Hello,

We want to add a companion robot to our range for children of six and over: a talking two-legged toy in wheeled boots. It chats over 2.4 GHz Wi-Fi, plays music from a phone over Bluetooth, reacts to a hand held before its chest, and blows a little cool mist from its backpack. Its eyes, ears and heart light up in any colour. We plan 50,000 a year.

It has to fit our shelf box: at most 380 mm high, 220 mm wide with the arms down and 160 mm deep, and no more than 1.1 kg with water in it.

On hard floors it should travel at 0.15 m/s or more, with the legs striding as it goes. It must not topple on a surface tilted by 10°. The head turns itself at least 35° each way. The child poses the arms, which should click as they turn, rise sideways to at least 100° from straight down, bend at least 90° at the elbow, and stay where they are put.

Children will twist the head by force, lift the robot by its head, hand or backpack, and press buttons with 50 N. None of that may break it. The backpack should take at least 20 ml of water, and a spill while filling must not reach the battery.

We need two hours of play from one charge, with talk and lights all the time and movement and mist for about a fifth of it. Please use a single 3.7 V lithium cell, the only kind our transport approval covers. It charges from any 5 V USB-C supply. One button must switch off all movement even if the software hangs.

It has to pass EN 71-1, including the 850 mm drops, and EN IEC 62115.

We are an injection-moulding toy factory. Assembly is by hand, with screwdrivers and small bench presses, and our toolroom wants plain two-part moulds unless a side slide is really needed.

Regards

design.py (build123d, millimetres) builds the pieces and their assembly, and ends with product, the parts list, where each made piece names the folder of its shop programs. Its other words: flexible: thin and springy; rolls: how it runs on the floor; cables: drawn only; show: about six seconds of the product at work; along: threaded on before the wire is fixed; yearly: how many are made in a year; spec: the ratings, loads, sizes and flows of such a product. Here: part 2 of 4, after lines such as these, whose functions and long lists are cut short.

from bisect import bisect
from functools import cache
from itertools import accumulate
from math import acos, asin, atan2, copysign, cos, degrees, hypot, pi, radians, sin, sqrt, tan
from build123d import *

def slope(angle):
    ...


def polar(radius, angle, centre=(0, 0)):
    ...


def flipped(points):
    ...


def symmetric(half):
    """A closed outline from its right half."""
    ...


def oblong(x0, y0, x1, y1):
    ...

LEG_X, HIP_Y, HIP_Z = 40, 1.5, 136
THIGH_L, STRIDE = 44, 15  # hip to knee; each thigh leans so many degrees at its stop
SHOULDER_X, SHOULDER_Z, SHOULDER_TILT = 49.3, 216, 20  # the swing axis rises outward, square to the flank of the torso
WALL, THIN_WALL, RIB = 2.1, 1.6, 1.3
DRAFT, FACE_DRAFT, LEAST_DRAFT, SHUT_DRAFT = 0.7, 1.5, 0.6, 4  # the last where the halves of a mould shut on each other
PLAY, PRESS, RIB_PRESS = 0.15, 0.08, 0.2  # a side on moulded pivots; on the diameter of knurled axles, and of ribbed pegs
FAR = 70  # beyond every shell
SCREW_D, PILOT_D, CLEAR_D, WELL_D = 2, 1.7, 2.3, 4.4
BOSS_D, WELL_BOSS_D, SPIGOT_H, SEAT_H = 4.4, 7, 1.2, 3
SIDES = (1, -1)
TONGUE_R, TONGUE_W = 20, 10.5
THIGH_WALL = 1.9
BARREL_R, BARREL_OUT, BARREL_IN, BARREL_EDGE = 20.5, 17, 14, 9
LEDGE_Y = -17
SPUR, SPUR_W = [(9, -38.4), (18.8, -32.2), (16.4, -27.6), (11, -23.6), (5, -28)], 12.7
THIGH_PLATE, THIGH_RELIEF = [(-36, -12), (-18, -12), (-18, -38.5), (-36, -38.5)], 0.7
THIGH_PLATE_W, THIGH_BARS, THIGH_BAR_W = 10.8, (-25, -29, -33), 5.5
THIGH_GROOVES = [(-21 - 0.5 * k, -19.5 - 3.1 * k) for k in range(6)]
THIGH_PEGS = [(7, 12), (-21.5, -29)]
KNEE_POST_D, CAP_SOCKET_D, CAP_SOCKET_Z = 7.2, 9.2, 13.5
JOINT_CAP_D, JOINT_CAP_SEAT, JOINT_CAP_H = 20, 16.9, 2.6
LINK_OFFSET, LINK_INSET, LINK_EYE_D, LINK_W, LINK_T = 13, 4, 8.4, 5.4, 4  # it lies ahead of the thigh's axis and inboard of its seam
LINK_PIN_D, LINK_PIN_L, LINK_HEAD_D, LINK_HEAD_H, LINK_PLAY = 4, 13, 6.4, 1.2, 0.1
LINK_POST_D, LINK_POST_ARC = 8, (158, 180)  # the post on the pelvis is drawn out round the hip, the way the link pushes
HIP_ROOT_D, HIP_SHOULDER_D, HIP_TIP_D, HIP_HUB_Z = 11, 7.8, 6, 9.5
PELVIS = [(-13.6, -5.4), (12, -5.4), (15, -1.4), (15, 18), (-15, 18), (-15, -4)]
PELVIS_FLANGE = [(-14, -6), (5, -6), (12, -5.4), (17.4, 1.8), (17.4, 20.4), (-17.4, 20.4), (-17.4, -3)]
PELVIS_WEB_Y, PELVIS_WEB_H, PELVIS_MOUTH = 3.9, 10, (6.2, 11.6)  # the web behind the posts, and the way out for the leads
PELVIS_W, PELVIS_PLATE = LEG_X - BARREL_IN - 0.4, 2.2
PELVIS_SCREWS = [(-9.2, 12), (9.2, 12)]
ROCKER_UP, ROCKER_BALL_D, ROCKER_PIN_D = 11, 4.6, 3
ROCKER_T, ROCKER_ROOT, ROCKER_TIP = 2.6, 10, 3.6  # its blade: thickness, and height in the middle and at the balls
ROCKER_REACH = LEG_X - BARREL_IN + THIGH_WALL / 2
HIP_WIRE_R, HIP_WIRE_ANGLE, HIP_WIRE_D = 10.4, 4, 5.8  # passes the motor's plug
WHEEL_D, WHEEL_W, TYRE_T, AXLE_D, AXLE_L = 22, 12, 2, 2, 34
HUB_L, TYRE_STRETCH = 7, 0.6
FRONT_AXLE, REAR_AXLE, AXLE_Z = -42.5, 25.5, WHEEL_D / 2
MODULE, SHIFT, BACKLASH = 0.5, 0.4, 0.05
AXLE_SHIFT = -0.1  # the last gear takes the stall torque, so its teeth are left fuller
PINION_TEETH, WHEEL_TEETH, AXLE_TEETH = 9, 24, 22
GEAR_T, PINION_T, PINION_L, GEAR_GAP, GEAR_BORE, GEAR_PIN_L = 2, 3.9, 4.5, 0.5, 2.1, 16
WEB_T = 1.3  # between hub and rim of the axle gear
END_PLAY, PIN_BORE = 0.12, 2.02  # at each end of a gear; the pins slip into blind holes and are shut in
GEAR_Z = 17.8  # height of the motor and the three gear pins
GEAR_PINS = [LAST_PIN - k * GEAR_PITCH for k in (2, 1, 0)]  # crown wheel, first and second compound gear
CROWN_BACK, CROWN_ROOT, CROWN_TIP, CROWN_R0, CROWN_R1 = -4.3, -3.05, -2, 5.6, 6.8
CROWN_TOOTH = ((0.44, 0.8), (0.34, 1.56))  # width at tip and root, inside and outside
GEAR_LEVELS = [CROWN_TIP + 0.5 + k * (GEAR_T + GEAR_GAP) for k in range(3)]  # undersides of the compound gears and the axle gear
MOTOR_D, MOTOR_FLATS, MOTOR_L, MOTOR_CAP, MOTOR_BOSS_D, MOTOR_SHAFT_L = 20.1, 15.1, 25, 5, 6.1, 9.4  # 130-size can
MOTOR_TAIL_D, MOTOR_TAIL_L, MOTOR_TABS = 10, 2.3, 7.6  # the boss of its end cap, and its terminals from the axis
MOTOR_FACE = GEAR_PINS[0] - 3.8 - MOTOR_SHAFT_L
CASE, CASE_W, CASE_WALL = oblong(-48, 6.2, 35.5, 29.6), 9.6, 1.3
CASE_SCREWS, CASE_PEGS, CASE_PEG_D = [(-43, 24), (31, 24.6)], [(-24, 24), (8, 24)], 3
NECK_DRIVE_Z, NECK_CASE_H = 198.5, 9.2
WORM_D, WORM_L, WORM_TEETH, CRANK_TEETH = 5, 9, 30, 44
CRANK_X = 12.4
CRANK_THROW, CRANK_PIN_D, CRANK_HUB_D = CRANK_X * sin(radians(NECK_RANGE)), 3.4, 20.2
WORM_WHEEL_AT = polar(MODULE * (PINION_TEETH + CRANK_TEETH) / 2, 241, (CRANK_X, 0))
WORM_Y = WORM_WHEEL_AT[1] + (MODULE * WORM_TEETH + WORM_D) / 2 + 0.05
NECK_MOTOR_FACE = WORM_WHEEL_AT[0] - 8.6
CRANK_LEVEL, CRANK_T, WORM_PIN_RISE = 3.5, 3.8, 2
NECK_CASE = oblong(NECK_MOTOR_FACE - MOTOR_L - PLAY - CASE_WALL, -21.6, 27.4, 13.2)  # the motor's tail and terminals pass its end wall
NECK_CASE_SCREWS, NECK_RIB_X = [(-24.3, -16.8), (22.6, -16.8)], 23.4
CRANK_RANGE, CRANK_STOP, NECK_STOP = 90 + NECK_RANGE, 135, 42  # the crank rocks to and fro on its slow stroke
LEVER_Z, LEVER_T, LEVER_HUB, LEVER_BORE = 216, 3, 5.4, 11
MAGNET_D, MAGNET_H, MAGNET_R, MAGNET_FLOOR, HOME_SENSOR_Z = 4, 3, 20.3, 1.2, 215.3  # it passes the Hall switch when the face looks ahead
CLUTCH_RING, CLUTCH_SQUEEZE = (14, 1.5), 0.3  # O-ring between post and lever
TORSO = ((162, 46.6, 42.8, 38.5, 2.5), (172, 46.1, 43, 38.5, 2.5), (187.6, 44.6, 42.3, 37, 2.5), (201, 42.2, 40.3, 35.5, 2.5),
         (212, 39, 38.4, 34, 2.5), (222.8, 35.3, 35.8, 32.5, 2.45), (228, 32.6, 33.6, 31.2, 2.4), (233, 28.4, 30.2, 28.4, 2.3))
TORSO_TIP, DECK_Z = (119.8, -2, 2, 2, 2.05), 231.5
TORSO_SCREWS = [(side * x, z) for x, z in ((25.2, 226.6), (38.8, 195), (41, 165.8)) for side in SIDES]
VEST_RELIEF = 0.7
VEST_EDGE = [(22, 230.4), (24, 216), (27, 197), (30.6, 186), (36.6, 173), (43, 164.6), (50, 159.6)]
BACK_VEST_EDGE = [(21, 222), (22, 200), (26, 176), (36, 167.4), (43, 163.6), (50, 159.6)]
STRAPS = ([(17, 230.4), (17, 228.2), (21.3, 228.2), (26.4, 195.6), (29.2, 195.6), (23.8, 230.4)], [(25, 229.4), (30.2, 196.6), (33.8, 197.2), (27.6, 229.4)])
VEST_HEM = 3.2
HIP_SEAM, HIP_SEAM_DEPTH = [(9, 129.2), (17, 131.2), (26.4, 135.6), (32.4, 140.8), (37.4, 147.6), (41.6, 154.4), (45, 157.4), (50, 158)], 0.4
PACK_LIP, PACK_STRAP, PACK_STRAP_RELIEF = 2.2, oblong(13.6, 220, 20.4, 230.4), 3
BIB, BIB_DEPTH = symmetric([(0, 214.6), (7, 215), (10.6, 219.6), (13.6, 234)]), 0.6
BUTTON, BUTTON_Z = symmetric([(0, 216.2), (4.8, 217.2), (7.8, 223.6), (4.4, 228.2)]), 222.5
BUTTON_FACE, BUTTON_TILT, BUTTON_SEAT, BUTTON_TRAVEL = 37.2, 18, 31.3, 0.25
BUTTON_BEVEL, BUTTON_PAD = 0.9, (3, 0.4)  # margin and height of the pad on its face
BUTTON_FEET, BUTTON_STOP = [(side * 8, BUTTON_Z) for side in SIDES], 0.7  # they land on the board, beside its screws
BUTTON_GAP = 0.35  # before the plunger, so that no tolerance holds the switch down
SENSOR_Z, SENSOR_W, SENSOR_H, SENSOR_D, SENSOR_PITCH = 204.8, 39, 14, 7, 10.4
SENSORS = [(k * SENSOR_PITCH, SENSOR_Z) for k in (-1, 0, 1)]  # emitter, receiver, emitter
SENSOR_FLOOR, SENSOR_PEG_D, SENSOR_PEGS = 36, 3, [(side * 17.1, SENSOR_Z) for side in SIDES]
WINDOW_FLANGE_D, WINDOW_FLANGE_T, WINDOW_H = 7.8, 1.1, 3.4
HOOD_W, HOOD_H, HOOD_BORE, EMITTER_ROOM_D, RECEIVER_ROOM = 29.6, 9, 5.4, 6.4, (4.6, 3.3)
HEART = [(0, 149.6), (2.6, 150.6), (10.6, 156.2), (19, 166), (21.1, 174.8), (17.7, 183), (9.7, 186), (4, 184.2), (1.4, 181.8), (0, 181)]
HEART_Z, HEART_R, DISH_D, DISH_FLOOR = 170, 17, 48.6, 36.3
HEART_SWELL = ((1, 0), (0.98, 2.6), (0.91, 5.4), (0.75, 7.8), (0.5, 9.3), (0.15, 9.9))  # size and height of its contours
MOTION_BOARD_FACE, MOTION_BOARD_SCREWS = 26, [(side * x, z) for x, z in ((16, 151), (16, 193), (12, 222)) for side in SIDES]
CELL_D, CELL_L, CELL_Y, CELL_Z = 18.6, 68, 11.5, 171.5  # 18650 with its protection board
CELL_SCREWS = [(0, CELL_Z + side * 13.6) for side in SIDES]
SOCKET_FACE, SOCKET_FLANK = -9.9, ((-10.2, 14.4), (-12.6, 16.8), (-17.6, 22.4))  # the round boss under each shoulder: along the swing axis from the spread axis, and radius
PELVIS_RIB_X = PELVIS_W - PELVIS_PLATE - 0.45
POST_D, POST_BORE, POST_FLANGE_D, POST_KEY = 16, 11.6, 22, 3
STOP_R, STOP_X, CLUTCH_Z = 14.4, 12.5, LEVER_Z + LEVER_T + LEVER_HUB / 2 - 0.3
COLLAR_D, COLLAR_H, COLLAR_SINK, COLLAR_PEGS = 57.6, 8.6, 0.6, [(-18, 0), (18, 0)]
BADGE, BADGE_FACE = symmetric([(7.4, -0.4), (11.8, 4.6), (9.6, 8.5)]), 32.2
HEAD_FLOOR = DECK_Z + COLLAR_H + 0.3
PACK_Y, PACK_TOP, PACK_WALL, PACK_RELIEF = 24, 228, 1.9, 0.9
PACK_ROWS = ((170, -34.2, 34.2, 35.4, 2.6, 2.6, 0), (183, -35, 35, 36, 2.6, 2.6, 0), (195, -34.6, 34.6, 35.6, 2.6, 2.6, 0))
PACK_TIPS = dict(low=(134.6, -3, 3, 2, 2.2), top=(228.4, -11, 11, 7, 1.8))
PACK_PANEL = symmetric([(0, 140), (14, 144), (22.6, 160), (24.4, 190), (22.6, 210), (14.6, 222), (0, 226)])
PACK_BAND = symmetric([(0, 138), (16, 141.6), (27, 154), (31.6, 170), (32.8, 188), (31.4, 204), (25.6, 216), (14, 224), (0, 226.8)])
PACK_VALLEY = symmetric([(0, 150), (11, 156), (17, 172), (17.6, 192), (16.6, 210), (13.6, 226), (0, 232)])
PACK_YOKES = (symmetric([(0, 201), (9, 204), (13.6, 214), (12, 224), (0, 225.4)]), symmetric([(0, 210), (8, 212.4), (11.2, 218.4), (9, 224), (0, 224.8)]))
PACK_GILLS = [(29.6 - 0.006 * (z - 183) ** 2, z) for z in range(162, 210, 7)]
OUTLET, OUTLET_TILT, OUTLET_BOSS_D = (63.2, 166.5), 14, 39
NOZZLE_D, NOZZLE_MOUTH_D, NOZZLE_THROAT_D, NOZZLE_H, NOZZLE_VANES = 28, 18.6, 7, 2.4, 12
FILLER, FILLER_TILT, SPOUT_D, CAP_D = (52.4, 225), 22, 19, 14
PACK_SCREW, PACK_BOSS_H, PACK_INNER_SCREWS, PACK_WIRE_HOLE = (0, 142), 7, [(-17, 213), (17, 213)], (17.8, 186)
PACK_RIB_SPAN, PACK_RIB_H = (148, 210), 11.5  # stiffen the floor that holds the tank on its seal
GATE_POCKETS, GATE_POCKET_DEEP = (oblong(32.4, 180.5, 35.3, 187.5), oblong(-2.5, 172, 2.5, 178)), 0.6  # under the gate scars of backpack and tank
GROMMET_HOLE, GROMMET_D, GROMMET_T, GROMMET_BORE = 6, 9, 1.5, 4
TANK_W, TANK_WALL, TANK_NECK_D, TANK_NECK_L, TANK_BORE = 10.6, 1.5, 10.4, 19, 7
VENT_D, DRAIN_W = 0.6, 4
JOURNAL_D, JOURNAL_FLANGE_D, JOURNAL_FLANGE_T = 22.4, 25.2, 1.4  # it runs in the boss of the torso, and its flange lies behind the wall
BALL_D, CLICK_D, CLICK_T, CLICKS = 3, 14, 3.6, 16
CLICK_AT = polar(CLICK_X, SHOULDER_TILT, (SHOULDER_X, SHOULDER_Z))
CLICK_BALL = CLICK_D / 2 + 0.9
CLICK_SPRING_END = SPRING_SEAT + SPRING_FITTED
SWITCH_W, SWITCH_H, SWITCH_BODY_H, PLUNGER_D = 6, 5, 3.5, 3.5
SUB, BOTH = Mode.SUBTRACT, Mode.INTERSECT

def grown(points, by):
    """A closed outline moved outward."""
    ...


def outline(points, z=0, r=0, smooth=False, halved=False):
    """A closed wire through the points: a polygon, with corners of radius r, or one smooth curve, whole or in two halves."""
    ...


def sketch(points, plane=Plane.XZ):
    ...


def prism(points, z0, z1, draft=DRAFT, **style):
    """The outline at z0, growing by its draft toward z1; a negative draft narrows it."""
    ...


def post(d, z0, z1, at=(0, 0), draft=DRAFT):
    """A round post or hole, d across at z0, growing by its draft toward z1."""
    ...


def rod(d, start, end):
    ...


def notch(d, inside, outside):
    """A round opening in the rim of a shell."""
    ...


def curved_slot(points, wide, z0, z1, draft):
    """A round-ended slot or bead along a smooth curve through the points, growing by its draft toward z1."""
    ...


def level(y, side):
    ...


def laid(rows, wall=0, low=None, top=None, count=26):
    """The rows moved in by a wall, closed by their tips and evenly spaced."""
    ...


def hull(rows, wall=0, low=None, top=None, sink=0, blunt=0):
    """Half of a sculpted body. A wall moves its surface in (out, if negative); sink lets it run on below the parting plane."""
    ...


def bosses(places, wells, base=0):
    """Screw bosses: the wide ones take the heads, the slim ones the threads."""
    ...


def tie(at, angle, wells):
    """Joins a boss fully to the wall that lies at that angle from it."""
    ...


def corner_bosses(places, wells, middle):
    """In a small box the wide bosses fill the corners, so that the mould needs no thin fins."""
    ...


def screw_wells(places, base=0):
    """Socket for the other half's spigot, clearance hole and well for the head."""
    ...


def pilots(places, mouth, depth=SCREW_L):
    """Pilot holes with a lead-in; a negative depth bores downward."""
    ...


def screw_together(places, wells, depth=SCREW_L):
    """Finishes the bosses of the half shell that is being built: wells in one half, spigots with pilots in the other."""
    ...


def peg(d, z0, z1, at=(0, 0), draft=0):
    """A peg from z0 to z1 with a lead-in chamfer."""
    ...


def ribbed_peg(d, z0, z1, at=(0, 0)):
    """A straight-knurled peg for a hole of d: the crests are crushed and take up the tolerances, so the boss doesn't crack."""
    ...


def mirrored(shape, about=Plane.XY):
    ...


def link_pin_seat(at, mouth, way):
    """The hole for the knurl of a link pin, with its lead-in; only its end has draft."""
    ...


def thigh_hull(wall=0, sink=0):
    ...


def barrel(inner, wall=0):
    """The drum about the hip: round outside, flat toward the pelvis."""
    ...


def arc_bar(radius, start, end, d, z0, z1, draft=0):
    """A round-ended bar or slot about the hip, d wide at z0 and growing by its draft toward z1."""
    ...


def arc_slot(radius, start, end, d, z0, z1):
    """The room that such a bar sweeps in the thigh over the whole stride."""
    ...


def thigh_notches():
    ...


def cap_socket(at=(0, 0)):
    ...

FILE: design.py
@cache
def thigh_half(inner):
    knee = (0, -THIGH_L)
    ledge = lambda wall: prism(oblong(-40, LEDGE_Y - wall, 30, 10), BARREL_IN - 0.3 - wall, FAR)
    with BuildPart() as plate:
        with BuildSketch(Plane.YZ.offset(THIGH_PLATE[0][0])):
            with Locations(((THIGH_PLATE[0][1] + THIGH_PLATE[2][1]) / 2 + 3, 0)):
                RectangleRounded(THIGH_PLATE[0][1] - THIGH_PLATE[2][1] + 6, 2 * THIGH_PLATE_W, 8)
        extrude(amount=THIGH_PLATE[1][0] - THIGH_PLATE[0][0])
        add(thigh_hull(-THIGH_RELIEF), mode=BOTH)
    with BuildPart() as bars:
        add([prism(oblong(-36, y - 0.6, -22, y + 0.6), -1, THIGH_BAR_W, -DRAFT) for y in THIGH_BARS])
        add(thigh_hull(-2 * THIGH_RELIEF), mode=BOTH)
    with BuildPart() as grooves:
        add([prism(oblong(x - 1.5, y - 0.6, x + 5.5, y + 0.6), THIGH_PLATE_W + 1, FAR / 3, 0, r=0.5) for x, y in THIGH_GROOVES])
        add(thigh_hull(THIGH_RELIEF), mode=SUB)
    with BuildPart() as room:
        add(thigh_hull(THIGH_WALL, sink=1))
        if inner:
            add(ledge(THIGH_WALL), mode=SUB)
        add(barrel(inner, THIGH_WALL))
        add([post(BOSS_D + 0.6, 0, FAR, at) for at in THIGH_PEGS], mode=SUB)
        add(post(HIP_ROOT_D + 3.4, BARREL_IN - 4, FAR) if inner else post(CAP_SOCKET_D + 3.2, HIP_HUB_Z, FAR), mode=SUB)
    with BuildPart() as thigh:
        add([thigh_hull(), plate.part, bars.part])
        if inner:
            add(ledge(0), mode=SUB)
        add([barrel(inner), prism(SPUR, 0, SPUR_W, -DRAFT)])
        add([room.part, grooves.part, *thigh_notches()], mode=SUB)
        add([post(KNEE_POST_D, 0, TONGUE_W + 1, knee, LEAST_DRAFT), post(CAP_SOCKET_D + 3, TONGUE_W + 2 * PLAY, JOINT_CAP_SEAT - 0.5, knee)])
        add(post(JOINT_CAP_D - 3, JOINT_CAP_SEAT, JOINT_CAP_SEAT - 2.8, knee))
        add([post(JOINT_CAP_D + 0.4, JOINT_CAP_SEAT, FAR / 3, knee, 10), cap_socket(knee)], mode=SUB)
        holes, spigots = screw_together([knee], not inner, 11)
        add(spigots)
        add(holes, mode=SUB)
        if inner:
            add([post(2.6, 0, 9, at, -DRAFT) for at in THIGH_PEGS], mode=SUB)
            add(post(HIP_ROOT_D + 2 * PLAY - 0.05, BARREL_IN + 0.5, 5, draft=LEAST_DRAFT), mode=SUB)
            low, high = BARREL_IN - THIGH_WALL - 0.5, BARREL_IN + 1
            add(arc_slot(LINK_OFFSET, *LINK_POST_ARC, LINK_POST_D + 0.1, low, high), mode=SUB)  # its ends stop the stride
            add(arc_slot(HIP_WIRE_R, HIP_WIRE_ANGLE, HIP_WIRE_ANGLE, HIP_WIRE_D, low, high), mode=SUB)
            add(prism(oblong(-ROCKER_BALL_D / 2 - PLAY, ROCKER_UP - 3, ROCKER_BALL_D / 2 + PLAY, ROCKER_UP + 3.4), low, high, 0), mode=SUB)
        else:
            add([peg(2.5, 0, -2.5, at, 1) for at in THIGH_PEGS])
            add([post(HIP_TIP_D + 2 * PLAY - 0.1, CAP_SOCKET_Z + 0.5, 5, draft=LEAST_DRAFT), cap_socket()], mode=SUB)
    return thigh.part


def make_left_thigh_outer():
    return thigh_half(False)


def make_left_thigh_inner():
    return mirrored(thigh_half(True))


def make_right_thigh_outer():
    return mirrored(thigh_half(False))


def make_right_thigh_inner():
    return thigh_half(True)


def make_joint_cap():
    """Silver cap that hides the hip and knee screws."""
    rim, dish, high = JOINT_CAP_D / 2, JOINT_CAP_D / 3, JOINT_CAP_H
    with BuildPart() as cap:
        with BuildSketch(Plane.XZ):
            with BuildLine():
                Polyline((dish - 0.6, high - 0.9), (dish, high), (rim - 0.7, high), (rim - 0.1, high - 0.6), (rim, 0), (0, 0), (0, high - 0.1))
                TangentArc((0, high - 0.1), (dish - 0.6, high - 0.9), tangent=(1, 0))
            make_face()
        revolve(axis=Axis.Z)
        add(ribbed_peg(CAP_SOCKET_D, 0, -2.4))
        add(post(CAP_SOCKET_D - 3.2, 0.6, -3, draft=2), mode=SUB)
    return cap.part


def make_leg_link():
    """With the thigh it forms the parallelogram that keeps the body upright."""
    ends, half = [(0, 0), (0, -THIGH_L)], LINK_W / 2
    with BuildPart() as link:
        add([prism(oblong(-half, -THIGH_L, half, 0), -LINK_T / 2, LINK_T / 2, -1), *(post(LINK_EYE_D, -LINK_T / 2, LINK_T / 2, at, -1) for at in ends)])
        add([post(LINK_PIN_D + LINK_PLAY, -LINK_T, LINK_T, at, 0) for at in ends], mode=SUB)
    return link.part


def make_link_pin():
    """Knurled where it is pressed into pelvis or shin, and plain under the link."""
    with BuildPart() as pin:
        add([post(LINK_HEAD_D, 0, LINK_HEAD_H, draft=0), peg(LINK_PIN_D, 0, -LINK_PIN_L)])
        chamfer(pin.faces().sort_by(Axis.Z)[-1].edges(), 0.3)
    return pin.part


def pelvis_notches():
    """The rocker's bearings, and under each hip's wire hole a mouth from which the plug is drawn."""
    low, high = PELVIS[0][1], PELVIS[3][1]
    mouth = prism(oblong(PELVIS_MOUTH[0], low - 1, PELVIS_MOUTH[1], low + 3), -2, PELVIS_W - PELVIS_PLATE - 4, -DRAFT)
    return [rod(ROCKER_PIN_D + 2 * PLAY, (0, y - 3, 0), (0, y + 3, 0)) for y in (low + 1, high - 1)] + [mouth]


@cache
def pelvis_half(wells):
    """Carries one hip pivot and one link pin, and half of the rocker's bearings."""
    plate, link, tip = PELVIS_W - PELVIS_PLATE, (-LINK_OFFSET, 0), LEG_X + CAP_SOCKET_Z + PLAY
    seat, hub = LEG_X - LINK_INSET - LINK_T / 2 - PLAY, LEG_X + HIP_HUB_Z - PLAY
    holes, spigots = screw_together(PELVIS_SCREWS, wells, 15)
    with BuildPart() as room:
        add(prism(grown(PELVIS, -THIN_WALL), -1, plate, -LEAST_DRAFT))
        add(corner_bosses(PELVIS_SCREWS, wells, (0, 0)), mode=SUB)
        add(prism(oblong(-FAR / 4, PELVIS_WEB_Y, FAR / 4, PELVIS_WEB_Y + RIB), plate - PELVIS_WEB_H, PELVIS_W, LEAST_DRAFT), mode=SUB)
    with BuildPart() as pelvis:
        add([prism(PELVIS, plate, 0, -LEAST_DRAFT), prism(PELVIS_FLANGE, plate, PELVIS_W, -DRAFT)])
        add(room.part, mode=SUB)
        revolve(sketch([(0, plate + 1), (HIP_ROOT_D / 2, plate + 1), (HIP_ROOT_D / 2, PELVIS_W + 2.9), (HIP_SHOULDER_D / 2, hub), (HIP_TIP_D / 2, hub),
                        (HIP_TIP_D / 2 - 0.04, tip - 0.6), (HIP_TIP_D / 2 - 0.3, tip), (0, tip)]), Axis.Z)
        add([arc_bar(LINK_OFFSET, *LINK_POST_ARC, LINK_POST_D, PELVIS_W, seat, -DRAFT), *spigots])
        add([post(HIP_ROOT_D - 3.6, plate - 1, LEG_X + 3, draft=-3.5), post(2.2, tip + 1, tip - 9, draft=-LEAST_DRAFT)], mode=SUB)
        add([*link_pin_seat(link, seat, -1), post(3.2, seat, PELVIS_W, polar(LINK_OFFSET, LINK_POST_ARC[0]), -DRAFT)], mode=SUB)
        add([post(HIP_WIRE_D, plate, PELVIS_W + 1, polar(HIP_WIRE_R, HIP_WIRE_ANGLE), 0), prism(oblong(-5.5, ROCKER_UP - 2.6, 5.5, ROCKER_UP + 2.6), plate - 1, PELVIS_W + 1, 0, r=1.5)], mode=SUB)
        add(holes + pelvis_notches(), mode=SUB)
    return pelvis.part


def make_left_pelvis():
    return pelvis_half(True)


def make_right_pelvis():
    return mirrored(pelvis_half(False))


def make_rocker():
    """Sends one thigh back as the other goes forward; if a hand pushes both one way, its blade springs until they meet their stops."""
    low, high = PELVIS[0][1], PELVIS[3][1]
    blade = symmetric([(x, ROCKER_UP + high / 2) for x, high in ((0, -ROCKER_ROOT), (ROCKER_REACH, -ROCKER_TIP), (ROCKER_REACH, ROCKER_TIP), (0, ROCKER_ROOT))])
    with BuildPart() as rocker:
        add([rod(ROCKER_PIN_D, (0, low + 0.3, 0), (0, high - 0.3, 0)), rod(ROCKER_PIN_D + 1.4, (0, low + THIN_WALL + 0.2, 0), (0, high - THIN_WALL - 0.2, 0))])
        add([prism(blade, 0, side * ROCKER_T / 2, -1) for side in SIDES])
        with Locations(*[(side * ROCKER_REACH, ROCKER_UP) for side in SIDES]):
            Sphere(ROCKER_BALL_D / 2, rotation=(0, 90, 0))
    return rocker.part


def gear(teeth, shift):
    """Involute spur teeth of 20 degrees; the first tooth points along x."""
    pitch = MODULE * teeth / 2
    base, root, tip = pitch * cos(radians(20)), pitch + MODULE * (shift - 1.25), pitch + MODULE * (shift + (0.8 if shift > 0 else 1))
    involute = lambda r: tan(acos(min(base / r, 1))) - acos(min(base / r, 1))
    half = lambda r: degrees((MODULE * (pi / 2 + 2 * shift * slope(20)) - BACKLASH) / (2 * pitch) + involute(pitch) - involute(r))
    start, edges = max(base, root), []
    for k in range(teeth):
        at = lambda r, side, k=k: polar(r, 360 * k / teeth + side * half(r))
        flanks = [Edge.make_three_point_arc(*(at(r, side) for r in (start, (start + tip) / 2, tip))) for side in SIDES]
        edges += [*flanks, Edge.make_line(at(tip, -1), at(tip, 1)), Edge.make_line(at(root, 1), at(root, -1, k + 1))]
        edges += [Edge.make_line(at(root, side), at(start, side)) for side in SIDES if start > root]
    return Face(Wire(edges))


def teeth_at(teeth, z):
    return Pos(0, 0, z) * gear(teeth, SHIFT if teeth == PINION_TEETH else -SHIFT)


def meshed(turn, teeth, other, a, b):
    """The turn of the gear at b whose teeth lie in the gaps of the gear at a."""
    line = degrees(atan2(b[1] - a[1], b[0] - a[0]))
    return line + 180 + 180 / other - (turn - line) * teeth / other


def make_motor_pinion():
    with BuildPart() as pinion:
        extrude(teeth_at(PINION_TEETH, 0), PINION_L, dir=(0, 0, 1))
        Hole((AXLE_D - 0.04) / 2)
    return pinion.part


def make_crown_wheel():
    def flank(radius, widths):
        tip, root = widths
        return Plane.YZ.offset(radius) * outline([(-root / 2, CROWN_ROOT), (root / 2, CROWN_ROOT), (tip / 2, CROWN_TIP), (-tip / 2, CROWN_TIP)])

    tooth = Solid.make_loft([flank(CROWN_R0, CROWN_TOOTH[0]), flank(CROWN_R1 - 0.1, CROWN_TOOTH[1])], ruled=True)
    with BuildPart() as crown:
        add([post(2 * CROWN_R1, CROWN_BACK, CROWN_ROOT, draft=0), post(6, CROWN_ROOT, GEAR_LEVELS[0] - GEAR_GAP, draft=0)])
        with PolarLocations(0, WHEEL_TEETH, 180 / WHEEL_TEETH):
            add(tooth)
        extrude(teeth_at(PINION_TEETH, GEAR_LEVELS[0] - GEAR_GAP), PINION_T, dir=(0, 0, 1))
        Hole(GEAR_BORE / 2)
    return crown.part


def make_compound_gear():
    with BuildPart() as wheel:
        extrude(teeth_at(WHEEL_TEETH, 0), GEAR_T, dir=(0, 0, 1))
        extrude(teeth_at(PINION_TEETH, GEAR_T), PINION_T, dir=(0, 0, 1))
        Hole(GEAR_BORE / 2)
    return wheel.part


def make_axle_gear():
    with BuildPart() as wheel:
        extrude(gear(AXLE_TEETH, AXLE_SHIFT), PINION_T - GEAR_GAP, dir=(0, 0, 1))
        add(post(7, WEB_T, PINION_T, draft=2), mode=SUB)
        add(post(4.4, WEB_T, CASE_W - CASE_WALL - GEAR_LEVELS[2] - 2 * PLAY, draft=-2))
        Hole((AXLE_D - PRESS) / 2)
    return wheel.part


def make_axle():
    """Knurled under the gear and the wheels."""
    with BuildPart() as axle:
        Cylinder(AXLE_D / 2, AXLE_L)
        chamfer(axle.edges().filter_by(GeomType.CIRCLE), 0.3)
    return axle.part


def make_wheel():
    rim = WHEEL_D / 2 - TYRE_T
    with BuildPart() as wheel:
        revolve(sketch([(0, 0), (2.4, 0), (2.4, 0.4), (rim + 1, 0.4), (rim + 0.95, 1.3), (rim + 0.08, 1.3), (rim - 0.08, WHEEL_W - 0.4), (rim - 0.4, WHEEL_W), (rim - 1.3, WHEEL_W), (rim - 1.5, 2), (2.5, 2), (2.3, HUB_L), (0, HUB_L)]), Axis.Z)
        Hole((AXLE_D - PRESS) / 2)
    return wheel.part

def make_roller():
    """Hard front wheel: it slides sideways, so that the tyres can spin the robot on the spot."""
    rim, web = WHEEL_D / 2, WHEEL_W - 1.8
    with BuildPart() as roller:
        revolve(sketch([(0, 0), (2.3, 0), (2.6, web), (rim - 1.9, web), (rim - 1.7, 0.4), (rim - 0.6, 0.4), (rim - 0.1, 1), (rim, WHEEL_W / 2), (rim - 0.1, WHEEL_W - 0.6), (rim - 0.6, WHEEL_W), (0, WHEEL_W)]), Axis.Z)
        Hole((AXLE_D - PRESS) / 2)
        add(post(AXLE_D + 0.5, HUB_L + 0.4, WHEEL_W + 1), mode=SUB)
    return roller.part


def make_tyre():
    with BuildPart() as tyre:
        add(post(WHEEL_D, 1.3, WHEEL_W, draft=0))
        fillet(tyre.edges().filter_by(GeomType.CIRCLE), 0.9)
        add(post(WHEEL_D - 2 * TYRE_T - TYRE_STRETCH, 0, WHEEL_W, draft=0), mode=SUB)
    return tyre.part


def motor_cradle(face, y, wide):
    """Bulkheads before and behind a motor that lies along x, and two pads for its flats."""
    back = face - MOTOR_L
    walls = [prism(oblong(x, y - half, x + 1.2, y + half), 0, CASE_W) for x, half in ((face + 0.15, wide), (back - 1.35, MOTOR_TABS - 1))]
    return walls + [prism(oblong(x, y - 5, x + RIB, y + 5), MOTOR_FLATS / 2 + 0.05, CASE_W + 1) for x in (face - 4, face - 18)]


def motor_seats(face, y):
    return [rod(d + 0.1, (x - 0.5, y, 0), (x + 2, y, 0)) for d, x in ((MOTOR_BOSS_D, face), (MOTOR_TAIL_D, face - MOTOR_L - 1.35))]


def case_notches():
    x = MOTOR_FACE - MOTOR_L - 1
    return [rod(4, (x, CASE[2][1] - 2, 0), (x, CASE[2][1] + 1, 0))]


@cache
def gear_case(lid):
    """The lid lies on the side of the axle gear and takes the screw heads."""
    belly, inside = MODULE * AXLE_TEETH / 2 + 0.8, CASE_W - CASE_WALL
    tops = [z + PINION_T for z in (GEAR_LEVELS[0] - GEAR_GAP, *(level + GEAR_T for level in GEAR_LEVELS[:2]))]
    ends = [z + END_PLAY for z in (tops if lid else [-CROWN_BACK] * 3)]
    # Two fins beside its pin carry each compound gear past the wheel before it.
    fins = [] if lid else [prism(oblong(x - 0.6, GEAR_Z + side * 1.3, x + 0.6, GEAR_Z + side * 4.2), END_PLAY - z, inside + 0.5, LEAST_DRAFT) for x, z in zip(GEAR_PINS[1:], GEAR_LEVELS) for side in SIDES]
    holes, spigots = screw_together(CASE_SCREWS, lid)
    with BuildPart() as room:
        add([prism(grown(CASE, -CASE_WALL), -1, inside, -DRAFT, r=2.2), post(2 * belly, -1, inside, (REAR_AXLE, AXLE_Z), -DRAFT)])
        add(corner_bosses(CASE_SCREWS, lid, (0, GEAR_Z)) + motor_cradle(MOTOR_FACE, GEAR_Z, 11), mode=SUB)
        add([post(4, z, CASE_W, (x, GEAR_Z)) for x, z in zip(GEAR_PINS, ends)], mode=SUB)
        if lid:  # the last boss is cut back from the teeth of the axle gear, which floats toward it
            add(post(2 * belly, -1, inside, (REAR_AXLE, AXLE_Z), -DRAFT))
    with BuildPart() as case:
        add([prism(CASE, 0, CASE_W, -DRAFT, r=3.5), post(2 * belly + 2.2, 0, CASE_W, (REAR_AXLE, AXLE_Z), -DRAFT)])
        add(room.part, mode=SUB)
        add(spigots + fins + [peg(CASE_PEG_D, CASE_W, CASE_W + 2.5, at) for at in CASE_PEGS])
        add(holes + motor_seats(MOTOR_FACE, GEAR_Z) + case_notches(), mode=SUB)
        add([post(PIN_BORE, 0, GEAR_PIN_L / 2 + END_PLAY, (x, GEAR_Z), 0) for x in GEAR_PINS], mode=SUB)
        add([post(AXLE_D + 0.1, inside - 1, CASE_W + 1, (x, AXLE_Z), 0) for x in (FRONT_AXLE, REAR_AXLE)], mode=SUB)
    return case.part


def make_gear_case_lid():
    return gear_case(True)


def make_gear_case():
    return mirrored(gear_case(False))


def make_worm():
    """One start, right hand."""
    lead, root, tip = pi * MODULE, WORM_D / 2 - 1.25 * MODULE, WORM_D / 2 + MODULE
    half = lambda r: lead / 4 + 0.06 + (r - WORM_D / 2) * slope(20)
    groove = sketch([(root, -half(root)), (tip + 0.05, -half(tip + 0.05)), (tip + 0.05, half(tip + 0.05)), (root, half(root))])
    turn = Solid.sweep(groove, Edge.make_helix(lead, lead, root), is_frenet=True)
    with BuildPart() as worm:
        Cylinder(tip, WORM_L, rotation=(0, 0, 40))
        for k in range(-4, 4):
            add(Pos(0, 0, k * lead) * turn, mode=SUB)
        Hole((AXLE_D - 0.04) / 2)
    return worm.part


def make_worm_wheel():
    with BuildPart() as wheel:
        extrude(Pos(0, 0, -GEAR_T / 2) * gear(WORM_TEETH, 0), GEAR_T, dir=(0, 0, 1))
        add(post(6.2, GEAR_T / 2, CRANK_LEVEL - 0.3, draft=-2))
        extrude(teeth_at(PINION_TEETH, CRANK_LEVEL - 0.3), CRANK_T + 0.5, dir=(0, 0, 1))
        Hole(GEAR_BORE / 2)
    return wheel.part


def make_crank_gear():
    """Its hub runs in the lid of the neck case, its pin in the slot of the neck lever."""
    top = CRANK_LEVEL + CRANK_T
    with BuildPart() as crank:
        extrude(teeth_at(CRANK_TEETH, CRANK_LEVEL), CRANK_T, dir=(0, 0, 1))
        add(post(CRANK_HUB_D, top, NECK_CASE_H, draft=0))
        add(post(CRANK_HUB_D - 3.4, CRANK_LEVEL, NECK_CASE_H - 2, draft=-2), mode=SUB)
        add(post(5, NECK_CASE_H - 1, CRANK_LEVEL, draft=-2))
        lever, pillar = LEVER_Z - NECK_DRIVE_Z, (CRANK_THROW - 0.8, 0)
        add([post(CRANK_PIN_D + 2.2, NECK_CASE_H, lever - 0.5, pillar, -LEAST_DRAFT), peg(CRANK_PIN_D, lever - 0.5, lever + LEVER_T - 0.2, (CRANK_THROW, 0))])
        add([post(GEAR_BORE, 0, NECK_CASE_H - 1, draft=0), post(2, NECK_CASE_H - 2.5, lever - 2.5, pillar, -DRAFT)], mode=SUB)
    return crank.part


def neck_case_notches():
    """The motor's tail and its two terminals are laid into the seam."""
    x = NECK_CASE[0][0]
    return [notch(d, (x + CASE_WALL + 0.5, WORM_Y + aside), (x - 0.5, WORM_Y + aside)) for d, aside in ((MOTOR_TAIL_D + 0.1, 0), (2.4, -MOTOR_TABS), (2.4, MOTOR_TABS))]


@cache
def neck_case(lid):
    inside, crank = NECK_CASE_H - CASE_WALL, (CRANK_X, 0)
    screws = NECK_CASE_SCREWS
    holes, spigots = screw_together(screws, not lid, 7.5)
    bulkhead, _, *pads = motor_cradle(NECK_MOTOR_FACE, WORM_Y, 4.8)
    with BuildPart() as room:
        add(prism(grown(NECK_CASE, -CASE_WALL), -1, inside, -DRAFT, r=2.2))
        add([*corner_bosses(screws, not lid, (0, 0)), bulkhead, *pads], mode=SUB)
        add(post(MODULE * WORM_TEETH + 2, -1, GEAR_T, WORM_WHEEL_AT, -DRAFT))
        add(post(4, (CRANK_LEVEL + CRANK_T + 0.2 if lid else GEAR_T / 2) + END_PLAY, FAR, WORM_WHEEL_AT), mode=SUB)
    with BuildPart() as case:
        add(prism(NECK_CASE, 0, NECK_CASE_H, -DRAFT, r=3.5))
        for x in (-NECK_RIB_X + 0.25, NECK_RIB_X - 0.25 - RIB):  # fins that lie between the ribs of the torso
            add(prism(oblong(x, NECK_CASE[0][1] - 1.6, x + RIB, NECK_CASE[2][1] + 1.6), 0, NECK_CASE_H - 1, -DRAFT))
        add(room.part, mode=SUB)
        add(spigots)
        add([*holes, motor_seats(NECK_MOTOR_FACE, WORM_Y)[0], *neck_case_notches()], mode=SUB)
        pin_end = GEAR_PIN_L / 2 + END_PLAY + (WORM_PIN_RISE if lid else -WORM_PIN_RISE)
        if lid:
            add(post(4.6, NECK_CASE_H, pin_end + 1.2, WORM_WHEEL_AT, -DRAFT))
            add(prism(oblong(-POST_D / 2 - 1.4, -4, -POST_D / 2 + 0.4, 4), NECK_CASE_H, LEVER_Z - NECK_DRIVE_Z - 0.5, -DRAFT))  # keeps the lever on the post when it slips
        add(post(PIN_BORE, 0, pin_end, WORM_WHEEL_AT, 0), mode=SUB)
        if lid:
            add(post(CRANK_HUB_D + 2 * PLAY, inside - 1, FAR, crank, 0), mode=SUB)
        else:
            add(post(4.2, 0.2 - CRANK_LEVEL, inside + 0.5, crank))
            add(post(PIN_BORE, GEAR_PIN_L / 2 + END_PLAY, -CRANK_LEVEL, crank, LEAST_DRAFT), mode=SUB)  # the crank's blind bore shuts its pin in
    return case.part


def make_neck_case_lid():
    return neck_case(True)


def make_neck_case():
    return mirrored(neck_case(False))


def torso_hull(front, wall=0, sink=0):
    return hull(tuple((z, -half, half, depths[not front], n, n, 0) for z, half, *depths, n in TORSO), wall, low=TORSO_TIP, sink=sink)


def both_sides(shapes):
    return [s for shape in shapes for s in (shape, shape.mirror(Plane.YZ))]


def band(edge, far):
    """The part of the torso between a curve and another line."""
    line = Edge.make_spline([Vector(*p, -1) for p in edge])
    rest = [Vector(*p, -1) for p in (edge[-1], *far, edge[0])]
    return Solid.extrude(Face(Wire([line, *map(Edge.make_line, rest, rest[1:])])), (0, FAR * slope(DRAFT), FAR))


def hem(edge):
    return curved_slot([(x + VEST_HEM / 3, z + VEST_HEM / 4) for x, z in edge], VEST_HEM + 0.6, -1, FAR * 0.7, -DRAFT)


def hip_panel(front):
    """The shallow step that runs round both hips and under the belly."""
    seam = flipped(HIP_SEAM) + HIP_SEAM
    with BuildPart() as panel:
        add(band(seam, [(seam[-1][0], TORSO_TIP[0] - 5), (seam[0][0], TORSO_TIP[0] - 5)]))
        add(torso_hull(front, HIP_SEAM_DEPTH, sink=2), mode=SUB)
    return panel.part


def stadium(wide, high, z0, z1, y, draft=0):
    return prism(oblong(-wide / 2, y - high / 2, wide / 2, y + high / 2), z0, z1, draft, r=high / 2 - 0.4)


def heart(by=0, z=0, size=1):
    """A contour of the heart, moved out from its middle; the smaller ones turn into circles."""
    ring = [Vector(x, y - HEART_Z) for x, y in symmetric(HEART)]
    points = [(p * size + p.normalized() * (HEART_R * (1 - size) + by)) * size for p in ring]
    return outline([(p.X, p.Y + HEART_Z) for p in points], z, smooth=True)


def heart_slab(by, z0, z1):
    """The heart's outline at z1, growing by its draft toward z0."""
    return Solid.make_loft([heart(by + (z1 - z0) * slope(DRAFT), z0), heart(by, z1)], ruled=True)


def swing_axis():
    return Pos(SHOULDER_X, SHOULDER_Z) * Rot(0, 0, SHOULDER_TILT)


def shoulder_sockets():
    """A low round boss on each flank, which runs out into the torso in a hollow curve."""
    back = SOCKET_FLANK[-1][0] - 3
    with BuildPart() as boss:
        with BuildSketch():
            with BuildLine():
                Polyline(SOCKET_FLANK[-1], (back, SOCKET_FLANK[-1][1]), (back, 0), (SOCKET_FACE + 0.2, 0), SOCKET_FLANK[0])
                ThreePointArc(*SOCKET_FLANK)
            make_face()
        revolve(axis=Axis.X, revolution_arc=180)
    return both_sides([swing_axis() * boss.part])


def socket_hollows():
    """The room behind each boss, in which the flange of the shoulder turns."""
    face, r = SOCKET_FACE - WALL, JOURNAL_FLANGE_D / 2 + 0.7
    return both_sides([swing_axis() * Solid.revolve(sketch([(face - 0.3, 0), (face + 0.05, r), (face - 5, r + 1.9), (face - 5, 0)], Plane.XY), 360, Axis.X)])


def torso_notches(front):
    hip = -HIP_Y if front else HIP_Y
    hips = rod(2 * BARREL_R + 1, (0, HIP_Z, hip), (FAR, HIP_Z, hip)).split(Plane((PELVIS_W - 1.2, 0, 0), z_dir=(1, 0, -slope(SHUT_DRAFT - 0.7))), Keep.TOP)
    through_deck = lambda d, x: notch(d, (x, DECK_Z - 3), (x, DECK_Z + 1))
    sides = [hips, swing_axis() * notch(JOURNAL_D + 2 * PLAY, (SOCKET_FACE - WALL - 1, 0), (SOCKET_FACE + 0.5, 0)), through_deck(3.2, COLLAR_PEGS[1][0])]
    return [*both_sides(sides), through_deck(POST_D + 2 * PLAY, 0)]


def cradle_rib(x, z0, z1, notch, floor):
    """A rib across the shell whose notch takes a box."""
    rib = prism(oblong(x - RIB, z0, x, z1), max(floor - 7, 2), FAR * 0.7, LEAST_DRAFT)
    return rib.cut(prism(oblong(x - 4, notch[0], x + 3, notch[1]), floor, 0, LEAST_DRAFT))


def torso_ribs(front):
    pelvis = HIP_Z + PELVIS[0][1] - 0.05, HIP_Z + PELVIS[3][1] + 0.05
    case = NECK_DRIVE_Z - NECK_CASE_H - 0.1, NECK_DRIVE_Z + NECK_CASE_H + 0.1
    return both_sides([cradle_rib(PELVIS_RIB_X, TORSO_TIP[0], pelvis[1] + 2.2, pelvis, PELVIS[3][0] + (-HIP_Y if front else HIP_Y)),
                       cradle_rib(NECK_RIB_X + RIB, case[0] - 2.5, case[1] + 2.5, case, -NECK_CASE[0][1] if front else NECK_CASE[2][1])])


def chest_windows():
    return [heart_slab(PLAY, DISH_FLOOR - WALL - 0.2, DISH_FLOOR + 2), *(post(WINDOW_FLANGE_D + 2 * PLAY, SENSOR_FLOOR - 2, SENSOR_FLOOR + 0.1, at, 0) for at in SENSORS), prism(grown(BUTTON, PLAY), BUTTON_SEAT - 2, FAR * 0.6, r=1.2)]


def make_torso_front():
    with BuildPart() as vest:
        add(both_sides([band(VEST_EDGE, [(FAR, VEST_EDGE[-1][1]), (FAR, VEST_EDGE[0][1])])]))
        add(torso_hull(True, -VEST_RELIEF), mode=BOTH)
    with BuildPart() as straps:
        add(both_sides([hem(VEST_EDGE[2:]), *(prism(strap, 10, FAR, 0) for strap in STRAPS)]))
        add(torso_hull(True, -2 * VEST_RELIEF), mode=BOTH)
    with BuildPart() as bib:
        add(prism(BIB, 20, FAR, 0, r=2))
        add(torso_hull(True, BIB_DEPTH), mode=SUB)
    with BuildPart() as room:
        add([torso_hull(True, WALL, sink=1), *socket_hollows()])
        add([level(DECK_Z - WALL, 1), post(DISH_D + 2.6, DISH_FLOOR - WALL, FAR, (0, HEART_Z), 20)], mode=SUB)
        add([stadium(SENSOR_W + 3.2, SENSOR_H + 3.2, SENSOR_FLOOR - THIN_WALL, FAR, SENSOR_Z, 2), prism(grown(BUTTON, 2.2), BUTTON_SEAT, FAR, r=2)], mode=SUB)
        add(bosses(TORSO_SCREWS, False) + bosses(MOTION_BOARD_SCREWS, False, MOTION_BOARD_FACE) + torso_ribs(True), mode=SUB)
        add(both_sides([tie(TORSO_SCREWS[0], 90, False), tie(TORSO_SCREWS[2], 0, False)]), mode=SUB)
        add(both_sides([post(BALL_D + 2.6, CLICK_D / 2 + 0.2, FAR, CLICK_AT)]), mode=SUB)  # guide the click balls
        add(both_sides([prism(oblong(STOP_X, DECK_Z - WALL - 1.9, STOP_X + 3, DECK_Z), 0, FAR / 2)]), mode=SUB)  # stop the neck if its clutch slips
    holes, spigots = screw_together(TORSO_SCREWS, False, 11)
    with BuildPart() as shell:
        add([torso_hull(True), vest.part, straps.part, *shoulder_sockets()])
        add([bib.part, hip_panel(True), level(DECK_Z, 1), post(DISH_D, DISH_FLOOR, FAR, (0, HEART_Z), 20), stadium(SENSOR_W + 0.3, SENSOR_H + 0.3, SENSOR_FLOOR, FAR, SENSOR_Z, DRAFT)], mode=SUB)
        add(heart_slab(2.2, DISH_FLOOR - 0.5, DISH_FLOOR + 1.6))
        add(room.part, mode=SUB)
        add(spigots)
        add(holes + torso_notches(True) + chest_windows() + pilots(MOTION_BOARD_SCREWS, MOTION_BOARD_FACE, 6.4), mode=SUB)
        add([post(SENSOR_PEG_D, SENSOR_FLOOR - 2, SENSOR_FLOOR + 1, at, 0) for at in SENSOR_PEGS], mode=SUB)
        add(both_sides([post(BALL_D + 0.2, CLICK_BALL + CLICK_SPRING_END, CLICK_D / 2, CLICK_AT, LEAST_DRAFT)]), mode=SUB)
    return shell.part


def pack_pocket(by, z0, draft, high=20):
    rim = [(row[2], row[0]) for row in laid(PACK_ROWS, -PACK_RELIEF / 2, count=13, **PACK_TIPS)]
    return prism(grown(symmetric([(0, rim[0][1]), *rim, (0, rim[-1][1] + 0.1)]), by), z0, z0 + high, draft, smooth=True, halved=True)


def make_torso_rear():
    floor = PACK_Y - WALL
    with BuildPart() as vest:
        add(both_sides([band(BACK_VEST_EDGE, [(FAR, BACK_VEST_EDGE[-1][1]), (FAR, VEST_EDGE[0][1]), (BACK_VEST_EDGE[0][0], VEST_EDGE[0][1])])]))
        add(torso_hull(False, -VEST_RELIEF), mode=BOTH)
    with BuildPart() as hems:
        add([*both_sides([hem(BACK_VEST_EDGE[2:])]), pack_pocket(PACK_LIP + 0.2, 10, -DRAFT, 35)])
        add(torso_hull(False, -2 * VEST_RELIEF), mode=BOTH)
    with BuildPart() as straps:
        add(both_sides([prism(PACK_STRAP, 15, FAR * 0.6, -DRAFT)]))
        add(torso_hull(False, -PACK_STRAP_RELIEF), mode=BOTH)
    with BuildPart() as cradle:
        add(both_sides([prism(oblong(26, CELL_Z - 11, 26 + RIB, CELL_Z + 11), CELL_Y + 2, FAR / 2)]))
        add(rod(CELL_D + 0.1, (-FAR, CELL_Z, CELL_Y), (FAR, CELL_Z, CELL_Y)), mode=SUB)
    with BuildPart() as room:
        add([torso_hull(False, WALL, sink=1), *socket_hollows()])
        add([level(DECK_Z - WALL, 1), pack_pocket(WALL, floor, 2)], mode=SUB)
        add([*bosses(TORSO_SCREWS, True), *both_sides([tie(TORSO_SCREWS[-2], 0, True)]), *bosses(CELL_SCREWS, False, CELL_Y), *torso_ribs(False), cradle.part], mode=SUB)
    with BuildPart() as shell:
        add([torso_hull(False), vest.part, hems.part, straps.part, *shoulder_sockets()])
        add([hip_panel(False), level(DECK_Z, 1), pack_pocket(0.2, PACK_Y, 2), room.part], mode=SUB)
        add(post(BOSS_D, PACK_Y + PACK_BOSS_H, PACK_Y - 1, PACK_SCREW))
        add(both_sides([prism(oblong(TANK_W + 0.45, PACK_RIB_SPAN[0], TANK_W + 1.55, PACK_RIB_SPAN[1]), PACK_Y + PACK_RIB_H, PACK_Y - 1)]))
        add(screw_wells(TORSO_SCREWS) + torso_notches(False) + pilots(CELL_SCREWS, CELL_Y) + pilots([PACK_SCREW], PACK_Y + PACK_BOSS_H, -7.5), mode=SUB)
        add([post(CLEAR_D, floor - 0.1, PACK_Y + 1, at, 0) for at in PACK_INNER_SCREWS], mode=SUB)
        add([prism(plan, PACK_Y - GATE_POCKET_DEEP, PACK_Y + 0.1, r=1) for plan in GATE_POCKETS], mode=SUB)
        add([post(GROMMET_HOLE, floor, PACK_Y + 1, PACK_WIRE_HOLE, 0), post(GROMMET_D + 1, PACK_Y - GROMMET_T, floor - 0.1, PACK_WIRE_HOLE)], mode=SUB)
    return shell.part


def make_cell_cover():
    """Screws down over the cell; the leads leave through a notch in the rim of one end."""
    r, half = CELL_D / 2 + 0.05, CELL_L / 2 + 0.3
    inside, outside = ([(half + wall, r + wall), (half + wall + 0.3, 2), (half + wall + 0.3, 0)] for wall in (0, THIN_WALL))
    with BuildPart() as cover:
        revolve(sketch(flipped(outside) + outside, Plane.XY), Axis.X, 180)
        add(prism(oblong(-3.5, CELL_SCREWS[1][1] - CELL_Z - 2.8, 3.5, CELL_SCREWS[0][1] - CELL_Z + 2.8), 0, THIN_WALL, -3, r=2.5))
        revolve(sketch(flipped(inside) + inside, Plane.XY), Axis.X, mode=SUB)
        add([post(CLEAR_D, -1, 3, (x, z - CELL_Z), 0) for x, z in CELL_SCREWS] + cover_notches(), mode=SUB)
    return cover.part


def cover_notches():
    return [notch(7, (CELL_L / 2, 0), (CELL_L / 2 + 3, 0))]


def make_heart_lens():
    back = DISH_FLOOR - WALL - 0.1
    swell = lambda wall: Solid.make_loft([heart(-wall, DISH_FLOOR + high * (1 - wall / HEART_SWELL[-1][1]), size) for size, high in HEART_SWELL])
    with BuildPart() as lens:
        add([swell(0), heart_slab(0, back, DISH_FLOOR), heart_slab(2, back - 1.2, back)])
        add([swell(1.8), heart_slab(-1.8, back - 2, DISH_FLOOR)], mode=SUB)
        add([post(2.2, MOTION_BOARD_FACE + 0.05, back - 0.5, at, 1.5) for at in ((0, 149.6), (-14, 185.4), (14, 185.4))])  # the board bears on these
    return lens.part


def make_sensor_bezel():
    """Opaque, with a well of its own for each window."""
    with BuildPart() as bezel:
        add(stadium(SENSOR_W, SENSOR_H, SENSOR_FLOOR, FAR * 0.7, SENSOR_Z, -DRAFT))
        add(torso_hull(True, -VEST_RELIEF), mode=BOTH)
        add([post(SENSOR_D, SENSOR_FLOOR - 1, FAR, at) for at in SENSORS], mode=SUB)
        add([post(WINDOW_FLANGE_D + 2 * PLAY, SENSOR_FLOOR - 1, SENSOR_FLOOR + WINDOW_FLANGE_T + 0.1, at, 0) for at in SENSORS], mode=SUB)
        add([ribbed_peg(SENSOR_PEG_D, SENSOR_FLOOR, SENSOR_FLOOR - 2.2, at) for at in SENSOR_PEGS])
    return bezel.part


def make_sensor_lens():
    """A dark window that passes infrared; the three are separate, so that none leads light to the next."""
    d = SENSOR_D - 2 * PLAY
    with BuildPart() as lens:
        add([post(WINDOW_FLANGE_D, 0, WINDOW_FLANGE_T, draft=0), post(d, 1, WINDOW_H, draft=-2)])
        fillet(lens.faces().sort_by(Axis.Z)[-1].edges(), 1.2)
        add(post(d - 2.4, 0, WINDOW_H - 1.2, draft=-8), mode=SUB)
    return lens.part


def make_sensor_hood():
    """Black; it shuts each emitter and the receiver in a room of its own, from the board to the window."""
    top, (wide, high) = SENSOR_FLOOR - THIN_WALL - 0.05, RECEIVER_ROOM
    with BuildPart() as hood:
        add(stadium(HOOD_W, HOOD_H, MOTION_BOARD_FACE, top, SENSOR_Z, -DRAFT))
        add([peg(WINDOW_FLANGE_D + 0.1, top, SENSOR_FLOOR - 0.05, at) for at in SENSORS])
        add([post(EMITTER_ROOM_D, MOTION_BOARD_FACE, top - 1.2, at, -DRAFT) for at in SENSORS[::2]], mode=SUB)
        add(prism(oblong(-wide, SENSOR_Z - high, wide, SENSOR_Z + high), MOTION_BOARD_FACE, top - 1.2, -DRAFT, r=0.5), mode=SUB)
        add([post(HOOD_BORE, top - 2, SENSOR_FLOOR, at, 0) for at in SENSORS], mode=SUB)
    return hood.part


def make_power_button():
    face = lambda under: Plane((0, BUTTON_Z, BUTTON_FACE - under), x_dir=(1, 0, 0), z_dir=(0, sin(radians(BUTTON_TILT)), cos(radians(BUTTON_TILT))))
    back = BUTTON_SEAT - 1.2
    with BuildPart() as hollow:
        add(prism(grown(BUTTON, -1.3), back - 1, FAR * 0.6, -DRAFT, r=1.2))
        split(bisect_by=face(THIN_WALL), keep=Keep.BOTTOM)
        fillet(hollow.faces().sort_by(Axis.Z)[-1].edges(), 0.7)
    with BuildPart() as pad:
        add(prism(grown(BUTTON, -BUTTON_PAD[0]), BUTTON_SEAT, FAR * 0.6, -DRAFT, r=1))
        split(bisect_by=face(-BUTTON_PAD[1]), keep=Keep.BOTTOM)
    with BuildPart() as button:
        add(prism(BUTTON, back, FAR * 0.6, -DRAFT, r=1.7))
        split(bisect_by=face(0), keep=Keep.BOTTOM)
        chamfer(button.faces().sort_by(Axis.Z)[-1].edges(), BUTTON_BEVEL)
        add([pad.part, prism(oblong(-9.3, BUTTON_Z - 2.4, 9.3, BUTTON_Z + 1.8), back, BUTTON_SEAT, 0, r=1)])  # tabs behind the shell
        add(hollow.part, mode=SUB)
        add([post(2, MOTION_BOARD_FACE + BUTTON_STOP, back, at) for at in BUTTON_FEET])
        add(post(2.6, MOTION_BOARD_FACE + SWITCH_H + BUTTON_GAP, BUTTON_FACE - 1, (0, BUTTON_Z)))
    return button.part


def make_collar():
    """Its top is sunk inside a rim, clear of the gate marks under the head."""
    r, ceiling = COLLAR_D / 2, COLLAR_H - COLLAR_SINK - THIN_WALL
    with BuildPart() as hollow:
        add([post(COLLAR_D - 2 * THIN_WALL, -1, ceiling, draft=-FACE_DRAFT), prism(oblong(-7, -BADGE_FACE + 2.4, 7, -r + 4), -1, ceiling, -2, r=1)])
        fillet(hollow.faces().sort_by(Axis.Z)[-1].edges(), THIN_WALL / 2)
    with BuildPart() as collar:
        add(post(COLLAR_D, 0, COLLAR_H, draft=-FACE_DRAFT))
        add([Plane.XZ * prism(BADGE, r - 4, BADGE_FACE - 0.7, -2), Plane.XZ * prism(grown(BADGE, -1.8), r, BADGE_FACE, -10)])
        split(bisect_by=Plane.XY)
        add([hollow.part, post(POST_FLANGE_D + 1.4, 0, COLLAR_H, draft=0), post(COLLAR_D - 10, COLLAR_H - COLLAR_SINK, COLLAR_H + 1, draft=45)], mode=SUB)
        add([post(3, -WALL, ceiling + 0.6, at) for at in COLLAR_PEGS])  # keep it from turning
    return collar.part

def make_neck_post():
    """Runs in the deck of the torso, is keyed in the floor of the head, and carries the harness."""
    r, wide, low = POST_D / 2, POST_FLANGE_D / 2, LEVER_Z + LEVER_T
    flanges = [DECK_Z - WALL - 1.85, DECK_Z + 0.1, HEAD_FLOOR - 1.6, HEAD_FLOOR + WALL + 0.15]
    steps = [p for z in flanges for p in ((r, z), (wide, z + 0.1), (wide, z + 1.5), (r, z + 1.6))]
    root, half = CLUTCH_RING[0] / 2, 0.7 * CLUTCH_RING[1]
    groove = [(r, CLUTCH_Z - half - 0.05), (root, CLUTCH_Z - half), (root, CLUTCH_Z + half), (r, CLUTCH_Z + half + 0.05)]
    stop_w = STOP_X * cos(radians(NECK_STOP))
    with BuildPart() as lug:  # meets the ribs under the deck just beyond the driven range
        add(rod(2 * STOP_R, (0, flanges[0] + 0.2, 0), (0, flanges[0] + 1.4, 0)))
        add(prism(oblong(-stop_w, flanges[0], stop_w, flanges[0] + 2), -POST_BORE / 2 - 0.2, -STOP_R - 1, -DRAFT), mode=BOTH)
    with BuildPart() as neck:
        revolve(sketch([(POST_BORE / 2 - 0.3, low), (r - 0.4, low), (r, low + 0.4), *groove, *steps, (POST_BORE / 2, steps[-1][1])], Plane.XY), Axis.Y)
        for side in SIDES:
            add(rod(POST_KEY, (side * (r + 0.5), flanges[2] + 1, 0), (side * (r + 0.5), flanges[3] + 0.5, 0)))
        add(lug.part)
    return neck.part


def make_neck_lever():
    """Slotted lever; its hub grips the post through a greased O-ring, which slips at about 0.1 N m when the head is forced.

    The slot's inner end stops the crank short of its fast stroke, and the tail carries the magnet."""
    near, far, top = hypot(*polar(CRANK_THROW, CRANK_STOP, (CRANK_X, 0))), CRANK_X + CRANK_THROW + 0.3, LEVER_T + LEVER_HUB
    middle, tail = ((near + far) / 2, 0), (0, -MAGNET_R)
    bore = CLUTCH_RING[0] + 2 * (CLUTCH_RING[1] - CLUTCH_SQUEEZE)
    with BuildPart() as lever:
        with BuildSketch():
            Circle(POST_D / 2 + 1.8)
            SlotCenterPoint(middle, (far, 0), CRANK_PIN_D + 4.4)
            SlotCenterPoint((0, -MAGNET_R / 2), tail, MAGNET_D + 2.4)
            SlotCenterPoint(middle, (far, 0), CRANK_PIN_D + 0.25, mode=SUB)
            Circle(LEVER_BORE / 2, mode=SUB)
        extrude(amount=LEVER_T)
        add([post(POST_D + 3.6, LEVER_T, top, draft=0), post(MAGNET_D + 2.4, LEVER_T, MAGNET_FLOOR + MAGNET_H, tail, 0)])
        add(post(MAGNET_D - PRESS, MAGNET_FLOOR, top, tail, 0), mode=SUB)
        add([post(bore, LEVER_T, top, draft=0), post(bore, top - 1, top, draft=20)], mode=SUB)
    return lever.part


def pack_plane(at, tilt):
    """A plane in the backpack's frame, through a point given as (y, z) of the robot; its normal rises by tilt from straight back."""
    return Plane((0, at[1], at[0] - PACK_Y), x_dir=(1, 0, 0), z_dir=(0, sin(radians(tilt)), cos(radians(tilt))))


def outlet():
    return pack_plane(OUTLET, -OUTLET_TILT)


def filler():
    return pack_plane(FILLER, 90 - FILLER_TILT)


def spout(wall=0):
    r = SPOUT_D / 2 - wall
    with BuildPart() as ridge:
        with BuildSketch(filler().offset(-wall)):
            with BuildLine():
                ThreePointArc((-r, 0), (0, -r), (r, 0))
                Polyline((r, 0), (r + 0.5, 26), (-r - 0.5, 26), (-r, 0))
            make_face()
        extrude(amount=-19)
        split(bisect_by=Plane.XY.offset(1))
    return ridge.part


def pack_hull(wall=0, sink=0):
    return hull(PACK_ROWS, wall, sink=sink, **PACK_TIPS)


def filler_hole():
    middle = filler().offset(-PACK_WALL / 2).origin
    return rod(TANK_BORE + 1.4, middle - Vector(0, 3, 0), middle + Vector(0, 3, 0))


def drain():
    """A notch at the foot of the backpack's rim lets out what is spilt at the filler."""
    foot = PACK_TIPS["low"][0]
    return prism(oblong(-DRAIN_W / 2, foot - 2, DRAIN_W / 2, foot + 3.4), 1, -1)


def make_backpack():
    with BuildPart() as rails:
        add(prism(PACK_PANEL, 5, FAR * 0.6, -DRAFT, smooth=True, halved=True))
        add(pack_hull(-2 * PACK_RELIEF), mode=BOTH)
        add(prism(PACK_VALLEY, 4, FAR * 0.7, smooth=True, halved=True), mode=SUB)
    layers = [prism(plan, 5, FAR * 0.6, -DRAFT, smooth=True, halved=True) & pack_hull(-k * PACK_RELIEF) for k, plan in zip((0.5, 0.8, 1.7, 2.8), (PACK_BAND, grown(PACK_PANEL, -0.8), *PACK_YOKES))]
    with BuildPart() as gills:
        add(both_sides([prism([(x - 2.4, z + 2.6), (x - 2.4, z + 0.6), (x + 1.8, z - 2.6), (x + 1.8, z - 0.6)], 8, FAR / 2) for x, z in PACK_GILLS]))
        add(pack_hull(0.6), mode=SUB)
    with BuildPart() as room:
        add([pack_hull(PACK_WALL, sink=1), spout(PACK_WALL), outlet() * post(OUTLET_BOSS_D - 2 * PACK_WALL + 0.6, -PACK_WALL, -15, draft=OUTLET_TILT + 2)])
        add([level(PACK_TOP - PACK_WALL, 1)] + bosses(PACK_INNER_SCREWS, False) + bosses([PACK_SCREW], True, PACK_BOSS_H - SPIGOT_H), mode=SUB)
        add(both_sides([prism(oblong(TANK_W + 0.3, 191, TANK_W + 0.3 + RIB, 204), 12, FAR * 0.6, LEAST_DRAFT)]), mode=SUB)
    with BuildPart() as pack:
        boss = post(OUTLET_BOSS_D, 0, -16, draft=OUTLET_TILT + 2)
        add([pack_hull(), rails.part, *layers, spout(), outlet() * boss.fillet(1.5, boss.edges().group_by(Axis.Z)[-1])])
        add([level(PACK_TOP, 1), room.part, gills.part, filler_hole(), drain(), outlet() * post(NOZZLE_D + 0.3, 0.01, -PACK_WALL - 0.1, draft=OUTLET_TILT + 1)], mode=SUB)
        add(screw_wells([PACK_SCREW], PACK_BOSS_H - SPIGOT_H) + pilots(PACK_INNER_SCREWS, 0, 12), mode=SUB)
    return pack.part


def tank_point(origin, tilt, along, across):
    return polar(across, tilt + 90, polar(along, tilt, origin))
